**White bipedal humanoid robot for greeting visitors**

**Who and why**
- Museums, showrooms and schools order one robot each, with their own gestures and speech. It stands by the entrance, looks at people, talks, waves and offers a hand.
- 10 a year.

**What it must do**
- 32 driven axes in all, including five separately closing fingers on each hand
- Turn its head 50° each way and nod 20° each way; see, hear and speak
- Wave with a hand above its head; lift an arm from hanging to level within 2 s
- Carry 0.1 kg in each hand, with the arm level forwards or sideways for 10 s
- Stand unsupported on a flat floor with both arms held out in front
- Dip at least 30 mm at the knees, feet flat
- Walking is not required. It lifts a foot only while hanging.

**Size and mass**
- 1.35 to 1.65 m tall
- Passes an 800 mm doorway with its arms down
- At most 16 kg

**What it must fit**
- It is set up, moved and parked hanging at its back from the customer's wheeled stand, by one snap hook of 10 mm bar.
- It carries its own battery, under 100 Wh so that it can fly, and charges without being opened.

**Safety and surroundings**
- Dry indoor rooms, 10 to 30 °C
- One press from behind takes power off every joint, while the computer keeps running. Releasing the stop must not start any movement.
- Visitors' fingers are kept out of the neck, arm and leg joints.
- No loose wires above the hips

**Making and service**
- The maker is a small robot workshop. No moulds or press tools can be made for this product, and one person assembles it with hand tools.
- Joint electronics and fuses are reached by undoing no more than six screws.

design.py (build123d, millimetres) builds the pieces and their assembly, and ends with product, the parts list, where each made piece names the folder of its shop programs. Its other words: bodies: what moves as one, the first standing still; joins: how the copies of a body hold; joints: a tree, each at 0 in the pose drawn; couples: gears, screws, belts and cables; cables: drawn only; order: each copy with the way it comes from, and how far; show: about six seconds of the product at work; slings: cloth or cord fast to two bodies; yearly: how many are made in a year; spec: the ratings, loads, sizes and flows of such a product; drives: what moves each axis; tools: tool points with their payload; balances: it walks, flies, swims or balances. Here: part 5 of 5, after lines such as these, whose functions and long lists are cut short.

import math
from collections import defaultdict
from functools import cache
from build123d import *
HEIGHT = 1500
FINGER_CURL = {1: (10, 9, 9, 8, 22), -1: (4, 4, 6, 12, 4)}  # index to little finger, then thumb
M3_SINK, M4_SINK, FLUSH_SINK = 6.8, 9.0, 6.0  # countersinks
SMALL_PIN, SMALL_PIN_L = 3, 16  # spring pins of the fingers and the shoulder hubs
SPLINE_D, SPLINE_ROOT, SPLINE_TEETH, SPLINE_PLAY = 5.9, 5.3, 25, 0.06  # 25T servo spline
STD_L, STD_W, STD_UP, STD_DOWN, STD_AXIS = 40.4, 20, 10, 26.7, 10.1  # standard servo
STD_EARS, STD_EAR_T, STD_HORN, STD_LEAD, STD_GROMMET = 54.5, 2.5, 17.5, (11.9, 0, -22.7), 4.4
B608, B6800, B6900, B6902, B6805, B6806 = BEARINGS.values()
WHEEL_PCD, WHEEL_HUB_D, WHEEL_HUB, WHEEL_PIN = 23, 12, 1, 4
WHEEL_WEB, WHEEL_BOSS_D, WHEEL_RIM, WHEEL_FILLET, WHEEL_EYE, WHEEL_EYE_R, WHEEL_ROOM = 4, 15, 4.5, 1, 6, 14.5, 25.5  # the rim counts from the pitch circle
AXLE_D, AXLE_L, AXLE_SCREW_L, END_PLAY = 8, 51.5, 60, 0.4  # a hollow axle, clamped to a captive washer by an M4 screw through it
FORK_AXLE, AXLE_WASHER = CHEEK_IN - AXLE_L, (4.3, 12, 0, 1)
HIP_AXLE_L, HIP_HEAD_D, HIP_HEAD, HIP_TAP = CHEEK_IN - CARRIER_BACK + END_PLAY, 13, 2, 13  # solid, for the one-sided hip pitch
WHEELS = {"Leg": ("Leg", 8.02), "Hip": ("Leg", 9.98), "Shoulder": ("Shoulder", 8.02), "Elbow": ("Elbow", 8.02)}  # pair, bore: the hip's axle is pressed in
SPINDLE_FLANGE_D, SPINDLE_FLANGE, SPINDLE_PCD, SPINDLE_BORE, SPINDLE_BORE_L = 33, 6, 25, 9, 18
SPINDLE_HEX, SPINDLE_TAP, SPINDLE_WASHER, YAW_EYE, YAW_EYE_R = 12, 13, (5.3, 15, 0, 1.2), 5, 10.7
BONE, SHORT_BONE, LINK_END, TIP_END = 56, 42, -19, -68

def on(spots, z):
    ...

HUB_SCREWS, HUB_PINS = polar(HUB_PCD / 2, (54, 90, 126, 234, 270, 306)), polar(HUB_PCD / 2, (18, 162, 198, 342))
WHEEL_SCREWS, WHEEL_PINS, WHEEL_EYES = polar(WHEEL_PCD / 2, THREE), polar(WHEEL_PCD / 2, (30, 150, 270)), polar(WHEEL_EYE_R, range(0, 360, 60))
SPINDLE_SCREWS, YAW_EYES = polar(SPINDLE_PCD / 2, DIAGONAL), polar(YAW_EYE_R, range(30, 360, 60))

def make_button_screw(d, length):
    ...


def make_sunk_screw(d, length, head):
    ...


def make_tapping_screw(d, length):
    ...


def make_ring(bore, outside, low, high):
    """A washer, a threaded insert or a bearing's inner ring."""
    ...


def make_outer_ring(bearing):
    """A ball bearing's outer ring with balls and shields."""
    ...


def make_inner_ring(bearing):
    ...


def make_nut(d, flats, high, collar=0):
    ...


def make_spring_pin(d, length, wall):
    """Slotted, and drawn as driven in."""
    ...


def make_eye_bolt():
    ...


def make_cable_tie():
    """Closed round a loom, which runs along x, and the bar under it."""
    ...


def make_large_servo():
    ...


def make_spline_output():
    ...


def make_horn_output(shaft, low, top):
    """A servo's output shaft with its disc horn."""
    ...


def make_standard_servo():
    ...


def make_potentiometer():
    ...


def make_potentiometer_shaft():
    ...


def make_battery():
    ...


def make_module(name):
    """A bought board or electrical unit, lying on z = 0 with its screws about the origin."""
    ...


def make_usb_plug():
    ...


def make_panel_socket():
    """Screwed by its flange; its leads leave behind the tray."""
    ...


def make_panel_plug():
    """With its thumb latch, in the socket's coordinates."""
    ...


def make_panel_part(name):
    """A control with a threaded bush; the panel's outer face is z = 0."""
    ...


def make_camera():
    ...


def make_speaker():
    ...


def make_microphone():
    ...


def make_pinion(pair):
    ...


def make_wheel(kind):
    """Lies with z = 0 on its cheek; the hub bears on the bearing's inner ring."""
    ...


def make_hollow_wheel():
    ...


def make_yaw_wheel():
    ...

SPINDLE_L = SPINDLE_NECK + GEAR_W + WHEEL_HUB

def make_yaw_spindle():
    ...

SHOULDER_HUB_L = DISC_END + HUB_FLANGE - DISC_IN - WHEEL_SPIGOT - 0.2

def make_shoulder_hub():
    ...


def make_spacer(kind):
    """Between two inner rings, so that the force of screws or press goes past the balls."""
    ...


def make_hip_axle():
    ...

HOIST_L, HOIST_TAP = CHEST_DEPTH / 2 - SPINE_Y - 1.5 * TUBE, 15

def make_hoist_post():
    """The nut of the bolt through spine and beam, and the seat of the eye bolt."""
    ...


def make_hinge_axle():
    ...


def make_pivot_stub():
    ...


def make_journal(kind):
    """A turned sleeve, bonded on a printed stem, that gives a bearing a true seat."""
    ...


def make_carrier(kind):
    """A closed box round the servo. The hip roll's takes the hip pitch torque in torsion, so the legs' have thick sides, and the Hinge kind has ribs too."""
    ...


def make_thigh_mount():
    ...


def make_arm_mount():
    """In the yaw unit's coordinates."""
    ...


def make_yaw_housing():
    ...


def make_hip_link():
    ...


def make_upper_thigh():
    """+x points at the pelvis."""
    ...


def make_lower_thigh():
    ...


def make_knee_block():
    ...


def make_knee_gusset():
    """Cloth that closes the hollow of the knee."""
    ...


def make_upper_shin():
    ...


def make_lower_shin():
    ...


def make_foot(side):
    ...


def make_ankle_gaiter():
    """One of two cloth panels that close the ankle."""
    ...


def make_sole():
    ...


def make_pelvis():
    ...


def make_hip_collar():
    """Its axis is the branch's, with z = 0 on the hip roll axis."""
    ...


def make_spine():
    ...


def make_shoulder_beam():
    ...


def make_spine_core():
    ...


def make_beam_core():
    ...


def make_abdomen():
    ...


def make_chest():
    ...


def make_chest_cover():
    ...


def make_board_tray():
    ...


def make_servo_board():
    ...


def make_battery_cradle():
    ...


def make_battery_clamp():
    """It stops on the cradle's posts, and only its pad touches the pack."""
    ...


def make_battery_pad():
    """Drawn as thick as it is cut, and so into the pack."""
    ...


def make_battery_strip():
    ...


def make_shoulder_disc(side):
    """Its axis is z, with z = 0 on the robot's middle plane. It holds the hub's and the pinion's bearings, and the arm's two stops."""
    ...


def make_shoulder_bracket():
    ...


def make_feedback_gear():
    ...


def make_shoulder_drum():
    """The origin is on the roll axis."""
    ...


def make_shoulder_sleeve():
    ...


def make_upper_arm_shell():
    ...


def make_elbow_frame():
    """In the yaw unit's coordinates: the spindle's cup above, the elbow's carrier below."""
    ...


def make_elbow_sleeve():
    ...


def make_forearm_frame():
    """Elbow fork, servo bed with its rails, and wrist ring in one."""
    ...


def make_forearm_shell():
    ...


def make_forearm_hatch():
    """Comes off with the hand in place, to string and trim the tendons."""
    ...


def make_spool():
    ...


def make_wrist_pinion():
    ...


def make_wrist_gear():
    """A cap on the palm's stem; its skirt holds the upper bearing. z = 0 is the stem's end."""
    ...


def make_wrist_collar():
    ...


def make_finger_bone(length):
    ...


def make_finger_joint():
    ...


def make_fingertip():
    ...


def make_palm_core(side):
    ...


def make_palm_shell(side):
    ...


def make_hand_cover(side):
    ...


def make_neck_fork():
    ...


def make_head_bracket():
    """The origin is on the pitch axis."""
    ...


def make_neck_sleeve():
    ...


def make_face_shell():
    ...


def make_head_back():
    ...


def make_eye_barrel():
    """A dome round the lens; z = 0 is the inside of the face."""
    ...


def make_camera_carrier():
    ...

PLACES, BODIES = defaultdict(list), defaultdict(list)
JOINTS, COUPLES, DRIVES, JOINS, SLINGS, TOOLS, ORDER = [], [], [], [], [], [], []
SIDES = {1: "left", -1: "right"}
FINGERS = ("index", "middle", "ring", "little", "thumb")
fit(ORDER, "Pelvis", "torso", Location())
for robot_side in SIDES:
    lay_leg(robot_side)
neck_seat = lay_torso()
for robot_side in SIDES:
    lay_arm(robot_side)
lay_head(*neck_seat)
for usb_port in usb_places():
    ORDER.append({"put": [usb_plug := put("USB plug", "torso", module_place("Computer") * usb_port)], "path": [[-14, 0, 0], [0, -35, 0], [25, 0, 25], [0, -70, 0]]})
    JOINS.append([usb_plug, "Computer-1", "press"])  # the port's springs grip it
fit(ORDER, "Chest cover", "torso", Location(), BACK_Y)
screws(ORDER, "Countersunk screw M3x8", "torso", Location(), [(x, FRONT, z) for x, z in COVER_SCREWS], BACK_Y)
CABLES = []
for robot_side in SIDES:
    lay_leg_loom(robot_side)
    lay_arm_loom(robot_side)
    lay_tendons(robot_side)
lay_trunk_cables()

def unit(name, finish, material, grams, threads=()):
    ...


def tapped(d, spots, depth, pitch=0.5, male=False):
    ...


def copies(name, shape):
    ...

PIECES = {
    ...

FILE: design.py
    "Countersunk screw M4x60": {"bought": "ISO10642 M4x60", "finish": "blackened steel"},
    "Tapping screw 2.2x6.5": {"bought": "TAPPING 2.2x6.5"},
    "Tapping screw 2.9x9.5": {"bought": "TAPPING 2.9x9.5"},
    "Tapping screw 2.9x16": {"bought": "TAPPING 2.9x16"},
    "Tapping screw 3.5x9.5": {"bought": "TAPPING 3.5x9.5"},
    "Tapping screw 3.5x13": {"bought": "TAPPING 3.5x13"},
    "Tapping screw 3.5x16": {"bought": "TAPPING 3.5x16"},
    "Flush screw 3x12": unit("countersunk thread-forming screw for plastics 3 x 12", "zinc steel", "steel", 0.6, tapped(3, [(0, 0, -1.5)], -10.5, -1.3, True)),
    "Flush screw 3x16": unit("countersunk thread-forming screw for plastics 3 x 16", "zinc steel", "steel", 0.8, tapped(3, [(0, 0, -1.5)], -14.5, -1.3, True)),
    "Washer M3": {"bought": "ISO7089 M3"},
    "Lock nut M5": {"bought": "ISO7040 M5"},
    "Insert M3": {"bought": "INSERT M3x6"},
    "Insert M5": {"bought": "INSERT M5x10"},
    "Battery": unit("lithium polymer battery pack 11.1 V 5 Ah 25 C with 120 A protection board, I2C gauge, thermistor and plug", "blue plastic", "lithium cells", 420),
    "Computer": unit("single-board computer 85 x 56, 5 V 7 W, with heat sink", "green plastic", "FR4", 55),
    "Inertial sensor": unit("inertial sensor module MPU-6050, 3.3 V", "blue plastic", "FR4", 2),
    "Logic converter": unit("step-down converter module 12 V to 5 V 5 A", "blue plastic", "FR4", 18),
    "Servo converter": unit("step-down converter module 12 V to 6 V 30 A, current-limited, with heat sinks", "aluminium", "FR4", 95),
    "Relay": unit("power relay 12 V 120 A with coil diode", "black plastic", "PA6", 70),
    "Start timer": unit("on-delay timer relay module 12 V, 10 A contact, set to 4 s, with hold diode", "blue plastic", "FR4", 18),
    "Fuse holder": unit("fuse holder with minus bus, strip fuse 100 A and blade fuses 5 A and 3 A", "black plastic", "PA6", 42),
    "Servo fuse block": unit("fuse block with a common feed, blade fuses 40 A, 40 A and 25 A", "black plastic", "PA6", 30),
    "Panel socket": unit("latching connector socket 6 poles, 4.2 pitch, 9 A, with flange", "white plastic", "PA6", 3),
    "Panel plug": unit("latching connector plug 6 poles, 4.2 pitch, 9 A", "white plastic", "PA6", 3),
    "USB plug": unit("USB plug, USB-A, moulded on its cable, 2 A", "black plastic", "PVC", 5),
    "Stop button": unit("emergency stop button 16 mm, latching, 1 NC, 24 V 3 A", "red plastic", "PA6", 22, tapped(16, [(0, 0, 0)], -11, 1, True)),
    "Stop button nut": unit("panel nut M16 x 1", "zinc steel", "steel", 2.2, tapped(16, [(0, 0, 0)], 3, 1)),
    "Main switch": unit("toggle switch 12 V 50 A, M12 bush", "chrome", "PA6", 24, tapped(12, [(0, 0, 0)], -10, 0.75, True)),
    "Main switch nut": unit("panel nut M12 x 0.75", "zinc steel", "steel", 1.7, tapped(12, [(0, 0, 0)], 2.5, 0.75)),
    "Start button": unit("push button 12 mm, momentary, 1 NO, 24 V 1 A", "green plastic", "PA6", 10, tapped(12, [(0, 0, 0)], -10, 0.75, True)),
    "Start button nut": unit("panel nut M12 x 0.75", "zinc steel", "steel", 1.7, tapped(12, [(0, 0, 0)], 2.5, 0.75)),
    "Charge socket": unit("DC panel socket 5.5 x 2.1, 12.6 V 3 A, M8 bush", "black plastic", "PA6", 4, tapped(8, [(0, 0, 0)], -8, 1, True)),
    "Charge socket nut": unit("panel nut M8 x 1", "zinc steel", "steel", 1.1, tapped(8, [(0, 0, 0)], 2, 1)),
    "Camera": unit("USB camera module 32 x 32 with M12 lens, 5 V 1 W", "black plastic", "FR4", 12),
    "Speaker": unit("speaker 50 mm 3 W with USB amplifier", "black plastic", "steel", 35),
    "Microphone": unit("electret microphone 9.7 mm on a USB lead with sound chip", "aluminium", "aluminium", 1),
}
for wheel_kind in WHEELS:
    PIECES[wheel_kind + " wheel"]["threads"] = tapped(4, on(WHEEL_SCREWS, 0), WHEEL_WEB, 0.7)
PIECES["Yaw spindle"]["threads"] = tapped(4, on(SPINDLE_SCREWS, 0), SPINDLE_FLANGE, 0.7) + tapped(5, [(0, 0, SPINDLE_L)], -SPINDLE_TAP, 0.8)
PIECES["Hip axle"]["threads"] = tapped(4, [(0, 0, HIP_AXLE_L)], -HIP_TAP, 0.7)
PIECES["Hoist post"]["threads"] = tapped(5, [(0, 0, 0)], HOIST_L - HOIST_TAP - 2, 0.8) + tapped(8, [(0, 0, HOIST_L)], -HOIST_TAP, 1.25)
PIECES["Shoulder hub"]["threads"] = tapped(3, on(HUB_SCREWS, 0), SHOULDER_HUB_L)


def both(moves):
    return {f"{side} {name}": value for name, value in moves.items() for side in SIDES.values()}


def grip(side, angle):
    return {f"{SIDES[side]} {finger}": angle and (angle / 2 if finger == "thumb" else angle) - curl for finger, curl in zip(FINGERS, FINGER_CURL[side])}


def squat(thigh, shin):
    return both({"hip pitch": thigh, "knee": thigh + shin, "ankle": shin})


SHOW = [
    {"move": {"neck yaw": -30, "neck pitch": -8, "right shoulder pitch": 80, "right shoulder roll": 45, "right elbow": 70, "right wrist": 45}, "seconds": 1.5},
    {"move": {"right arm yaw": -25, "neck yaw": -10}, "seconds": 0.4},
    {"move": {"right arm yaw": 20, "neck yaw": 10}, "seconds": 0.6},
    {"move": {"right shoulder pitch": 35, "right shoulder roll": 15, "right arm yaw": 0, "right elbow": 45, "right wrist": 0, "neck yaw": 30, "neck pitch": 15,
              "left shoulder pitch": 30, "left shoulder roll": 12, "left arm yaw": -15, "left elbow": 45, "left wrist": -20}, "seconds": 1},
    {"move": {**grip(1, 50), **grip(-1, 50)}, "seconds": 0.7},
    {"move": {**squat(20, 18), "neck yaw": 0, "neck pitch": 0}, "seconds": 1},
    {"move": {**squat(0, 0), **both({"hip roll": 4, "thigh yaw": 12})}, "seconds": 1},
    {"move": {**both(dict.fromkeys(("shoulder pitch", "shoulder roll", "arm yaw", "elbow", "wrist", "hip roll", "thigh yaw"), 0)), **grip(1, 0), **grip(-1, 0)}, "seconds": 0.9},
]

if __name__ == "__main__":
    assembly = Compound(children=[
        *copies("Pelvis", make_pelvis()),  # Pelvis
        *copies("Hip collar", make_hip_collar()),  # Hip collar
        *copies("Hip link", make_hip_link()),  # Hip link
        *copies("Hinge carrier", make_carrier("Hinge")),  # Hinge carrier
        *copies("Hip carrier", make_carrier("Hip")),  # Hip carrier
        *copies("Arm carrier", make_carrier("Arm")),  # Arm carrier
        *copies("Thigh mount", make_thigh_mount()),  # Thigh mount
        *copies("Arm mount", make_arm_mount()),  # Arm mount
        *copies("Yaw housing", make_yaw_housing()),  # Yaw housing
        *copies("Upper thigh", make_upper_thigh()),  # Upper thigh
        *copies("Lower thigh", make_lower_thigh()),  # Lower thigh
        *copies("Knee block", make_knee_block()),  # Knee block
        *copies("Upper shin", make_upper_shin()),  # Upper shin
        *copies("Lower shin", make_lower_shin()),  # Lower shin
        *copies("Left foot", make_foot(1)),  # Left foot
        *copies("Right foot", make_foot(-1)),  # Right foot
        *copies("Sole", make_sole()),  # Sole
        *copies("Spine", make_spine()),  # Spine
        *copies("Shoulder beam", make_shoulder_beam()),  # Shoulder beam
        *copies("Spine core", make_spine_core()),  # Spine core
        *copies("Beam core", make_beam_core()),  # Beam core
        *copies("Abdomen", make_abdomen()),  # Abdomen
        *copies("Chest", make_chest()),  # Chest
        *copies("Chest cover", make_chest_cover()),  # Chest cover
        *copies("Board tray", make_board_tray()),  # Board tray
        *copies("Servo board", make_servo_board()),  # Servo board
        *copies("Battery cradle", make_battery_cradle()),  # Battery cradle
        *copies("Battery clamp", make_battery_clamp()),  # Battery clamp
        *copies("Battery pad", make_battery_pad()),  # Battery pad
        *copies("Battery strip", make_battery_strip()),  # Battery strip
        *copies("Left shoulder disc", make_shoulder_disc(1)),  # Left shoulder disc
        *copies("Right shoulder disc", make_shoulder_disc(-1)),  # Right shoulder disc
        *copies("Shoulder bracket", make_shoulder_bracket()),  # Shoulder bracket
        *copies("Feedback gear", make_feedback_gear()),  # Feedback gear
        *copies("Shoulder drum", make_shoulder_drum()),  # Shoulder drum
        *copies("Upper arm shell", make_upper_arm_shell()),  # Upper arm shell
        *copies("Elbow frame", make_elbow_frame()),  # Elbow frame
        *copies("Forearm frame", make_forearm_frame()),  # Forearm frame
        *copies("Forearm shell", make_forearm_shell()),  # Forearm shell
        *copies("Forearm hatch", make_forearm_hatch()),  # Forearm hatch
        *copies("Spool", make_spool()),  # Spool
        *copies("Wrist pinion", make_wrist_pinion()),  # Wrist pinion
        *copies("Wrist gear", make_wrist_gear()),  # Wrist gear
        *copies("Wrist collar", make_wrist_collar()),  # Wrist collar
        *copies("Left palm core", make_palm_core(1)),  # Left palm core
        *copies("Right palm core", make_palm_core(-1)),  # Right palm core
        *copies("Left palm shell", make_palm_shell(1)),  # Left palm shell
        *copies("Right palm shell", make_palm_shell(-1)),  # Right palm shell
        *copies("Left hand cover", make_hand_cover(1)),  # Left hand cover
        *copies("Right hand cover", make_hand_cover(-1)),  # Right hand cover
        *copies("Finger bone", make_finger_bone(BONE)),  # Finger bone
        *copies("Short finger bone", make_finger_bone(SHORT_BONE)),  # Short finger bone
        *copies("Finger joint", make_finger_joint()),  # Finger joint
        *copies("Fingertip", make_fingertip()),  # Fingertip
        *copies("Neck fork", make_neck_fork()),  # Neck fork
        *copies("Head bracket", make_head_bracket()),  # Head bracket
        *copies("Face shell", make_face_shell()),  # Face shell
        *copies("Head back", make_head_back()),  # Head back
        *copies("Eye barrel", make_eye_barrel()),  # Eye barrel
        *copies("Camera carrier", make_camera_carrier()),  # Camera carrier
        *copies("Neck sleeve", make_neck_sleeve()),  # Neck sleeve
        *copies("Shoulder sleeve", make_shoulder_sleeve()),  # Shoulder sleeve
        *copies("Elbow sleeve", make_elbow_sleeve()),  # Elbow sleeve
        *copies("Knee gusset", make_knee_gusset()),  # Knee gusset
        *copies("Ankle gaiter", make_ankle_gaiter()),  # Ankle gaiter
        *copies("Leg pinion", make_pinion("Leg")),  # Leg pinion
        *copies("Leg wheel", make_wheel("Leg")),  # Leg wheel
        *copies("Hip wheel", make_wheel("Hip")),  # Hip wheel
        *copies("Elbow pinion", make_pinion("Elbow")),  # Elbow pinion
        *copies("Elbow wheel", make_wheel("Elbow")),  # Elbow wheel
        *copies("Yaw wheel", make_yaw_wheel()),  # Yaw wheel
        *copies("Shoulder pinion", make_pinion("Shoulder")),  # Shoulder pinion
        *copies("Shoulder wheel", make_wheel("Shoulder")),  # Shoulder wheel
        *copies("Hollow wheel", make_hollow_wheel()),  # Hollow wheel
        *copies("Yaw spindle", make_yaw_spindle()),  # Yaw spindle
        *copies("Shoulder hub", make_shoulder_hub()),  # Shoulder hub
        *copies("Yaw spacer", make_spacer("Yaw")),  # Yaw spacer
        *copies("Shoulder spacer", make_spacer("Shoulder")),  # Shoulder spacer
        *copies("Hinge spacer", make_spacer("Hinge")),  # Hinge spacer
        *copies("Hip spacer", make_spacer("Hip")),  # Hip spacer
        *copies("Hoist post", make_hoist_post()),  # Hoist post
        *copies("Hinge axle", make_hinge_axle()),  # Hinge axle
        *copies("Hip axle", make_hip_axle()),  # Hip axle
        *copies("Pivot stub", make_pivot_stub()),  # Pivot stub
        *copies("Wrist journal", make_journal("Wrist")),  # Wrist journal
        *copies("Neck journal", make_journal("Neck")),  # Neck journal
        *copies("Large servo", make_large_servo()),  # Large servo
        *copies("Large servo spline", make_spline_output()),  # Large servo spline
        *copies("Endless servo", make_large_servo()),  # Endless servo
        *copies("Endless servo spline", make_spline_output()),  # Endless servo spline
        *copies("Standard servo", make_standard_servo()),  # Standard servo
        *copies("Standard servo horn", make_horn_output(SPLINE_D, STD_UP - 0.4, STD_HORN)),  # Standard servo horn
        *copies("Neck servo", make_standard_servo()),  # Neck servo
        *copies("Neck servo horn", make_horn_output(SPLINE_D, STD_UP - 0.4, STD_HORN)),  # Neck servo horn
        *copies("Potentiometer", make_potentiometer()),  # Potentiometer
        *copies("Potentiometer shaft", make_potentiometer_shaft()),  # Potentiometer shaft
        *copies("Potentiometer nut", make_nut(7, 10, 2)),  # Potentiometer nut
        *copies("Bearing 608 outer ring", make_outer_ring(B608)),  # Bearing 608 outer ring
        *copies("Bearing 608 inner ring", make_inner_ring(B608)),  # Bearing 608 inner ring
        *copies("Bearing 6800 outer ring", make_outer_ring(B6800)),  # Bearing 6800 outer ring
        *copies("Bearing 6800 inner ring", make_inner_ring(B6800)),  # Bearing 6800 inner ring
        *copies("Bearing 6900 outer ring", make_outer_ring(B6900)),  # Bearing 6900 outer ring
        *copies("Bearing 6900 inner ring", make_inner_ring(B6900)),  # Bearing 6900 inner ring
        *copies("Bearing 6902 outer ring", make_outer_ring(B6902)),  # Bearing 6902 outer ring
        *copies("Bearing 6902 inner ring", make_inner_ring(B6902)),  # Bearing 6902 inner ring
        *copies("Bearing 6805 outer ring", make_outer_ring(B6805)),  # Bearing 6805 outer ring
        *copies("Bearing 6805 inner ring", make_inner_ring(B6805)),  # Bearing 6805 inner ring
        *copies("Bearing 6806 outer ring", make_outer_ring(B6806)),  # Bearing 6806 outer ring
        *copies("Bearing 6806 inner ring", make_inner_ring(B6806)),  # Bearing 6806 inner ring
        *copies("Spring pin", make_spring_pin(SMALL_PIN, SMALL_PIN_L, 0.3)),  # Spring pin
        *copies("Spring pin 4x12", make_spring_pin(WHEEL_PIN, 12, 0.8)),  # Spring pin 4x12
        *copies("Large washer M4", make_ring(*AXLE_WASHER)),  # Large washer M4
        *copies("Large washer M5", make_ring(*SPINDLE_WASHER)),  # Large washer M5
        *copies("Eye bolt", make_eye_bolt()),  # Eye bolt
        *copies("Cable tie", make_cable_tie()),  # Cable tie
        *copies("Lock nut M4", make_nut(4, 7, 3.2, 1.8)),  # Lock nut M4
        *copies("Button screw M3x8", make_button_screw(3, 8)),  # Button screw M3x8
        *copies("Button screw M3x10", make_button_screw(3, 10)),  # Button screw M3x10
        *copies("Button screw M3x16", make_button_screw(3, 16)),  # Button screw M3x16
        *copies("Button screw M3x20", make_button_screw(3, 20)),  # Button screw M3x20
        *copies("Button screw M4x12", make_button_screw(4, 12)),  # Button screw M4x12
        *copies("Button screw M5x12", make_button_screw(5, 12)),  # Button screw M5x12
        *copies("Button screw M5x16", make_button_screw(5, 16)),  # Button screw M5x16
        *copies("Button screw M5x30", make_button_screw(5, 30)),  # Button screw M5x30
        *copies("Button screw M5x35", make_button_screw(5, 35)),  # Button screw M5x35
        *copies("Button screw M5x50", make_button_screw(5, 50)),  # Button screw M5x50
        *copies("Countersunk screw M3x8", make_sunk_screw(3, 8, 6.72)),  # Countersunk screw M3x8
        *copies("Countersunk screw M4x12", make_sunk_screw(4, 12, 8.96)),  # Countersunk screw M4x12
        *copies("Countersunk screw M4x60", make_sunk_screw(4, AXLE_SCREW_L, 8.96)),  # Countersunk screw M4x60
        *copies("Tapping screw 2.2x6.5", make_tapping_screw(2.2, 6.5)),  # Tapping screw 2.2x6.5
        *copies("Tapping screw 2.9x9.5", make_tapping_screw(2.9, 9.5)),  # Tapping screw 2.9x9.5
        *copies("Tapping screw 2.9x16", make_tapping_screw(2.9, 16)),  # Tapping screw 2.9x16
        *copies("Tapping screw 3.5x9.5", make_tapping_screw(3.5, 9.5)),  # Tapping screw 3.5x9.5
        *copies("Tapping screw 3.5x13", make_tapping_screw(3.5, 13)),  # Tapping screw 3.5x13
        *copies("Tapping screw 3.5x16", make_tapping_screw(3.5, 16)),  # Tapping screw 3.5x16
        *copies("Flush screw 3x12", make_sunk_screw(3, 12, FLUSH_SINK)),  # Flush screw 3x12
        *copies("Flush screw 3x16", make_sunk_screw(3, 16, FLUSH_SINK)),  # Flush screw 3x16
        *copies("Washer M3", make_ring(3.2, 7, 0, 0.5)),  # Washer M3
        *copies("Lock nut M5", make_nut(5, 8, 4.7, 1.5)),  # Lock nut M5
        *copies("Insert M3", make_ring(3, 4, -6, 0)),  # Insert M3
        *copies("Insert M5", make_ring(5, 6, -10, 0)),  # Insert M5
        *copies("Battery", make_battery()),  # Battery
        *copies("Computer", make_module("Computer")),  # Computer
        *copies("Inertial sensor", make_module("Inertial sensor")),  # Inertial sensor
        *copies("Logic converter", make_module("Logic converter")),  # Logic converter
        *copies("Servo converter", make_module("Servo converter")),  # Servo converter
        *copies("Relay", make_module("Relay")),  # Relay
        *copies("Start timer", make_module("Start timer")),  # Start timer
        *copies("Fuse holder", make_module("Fuse holder")),  # Fuse holder
        *copies("Servo fuse block", make_module("Servo fuse block")),  # Servo fuse block
        *copies("Panel socket", make_panel_socket()),  # Panel socket
        *copies("Panel plug", make_panel_plug()),  # Panel plug
        *copies("USB plug", make_usb_plug()),  # USB plug
        *copies("Stop button", make_panel_part("Stop button")),  # Stop button
        *copies("Stop button nut", make_nut(16, 19, 3)),  # Stop button nut
        *copies("Main switch", make_panel_part("Main switch")),  # Main switch
        *copies("Main switch nut", make_nut(12, 15, 2.5)),  # Main switch nut
        *copies("Start button", make_panel_part("Start button")),  # Start button
        *copies("Start button nut", make_nut(12, 15, 2.5)),  # Start button nut
        *copies("Charge socket", make_panel_part("Charge socket")),  # Charge socket
        *copies("Charge socket nut", make_nut(8, 11, 2)),  # Charge socket nut
        *copies("Camera", make_camera()),  # Camera
        *copies("Speaker", make_speaker()),  # Speaker
        *copies("Microphone", make_microphone()),  # Microphone
    ])

product = {
    "name": "Slim printed humanoid robot",
    "yearly": 10,
    "pieces": PIECES,
    "bodies": dict(BODIES),
    "joins": JOINS,
    "joints": JOINTS,
    "couples": COUPLES,
    "drives": DRIVES,  # the knees pass their rated torque when bent more than 45 degrees under an upright trunk: short holds only
    "tools": TOOLS,
    "balances": True,  # on both feet and under power; with no ankle roll it steps only on its tether
    "slings": SLINGS,
    "cables": CABLES,
    "order": ORDER,
    "show": SHOW,
    "spec": {"size": [None, None, HEIGHT], "grams": 12500, "volts": 11.1},
}
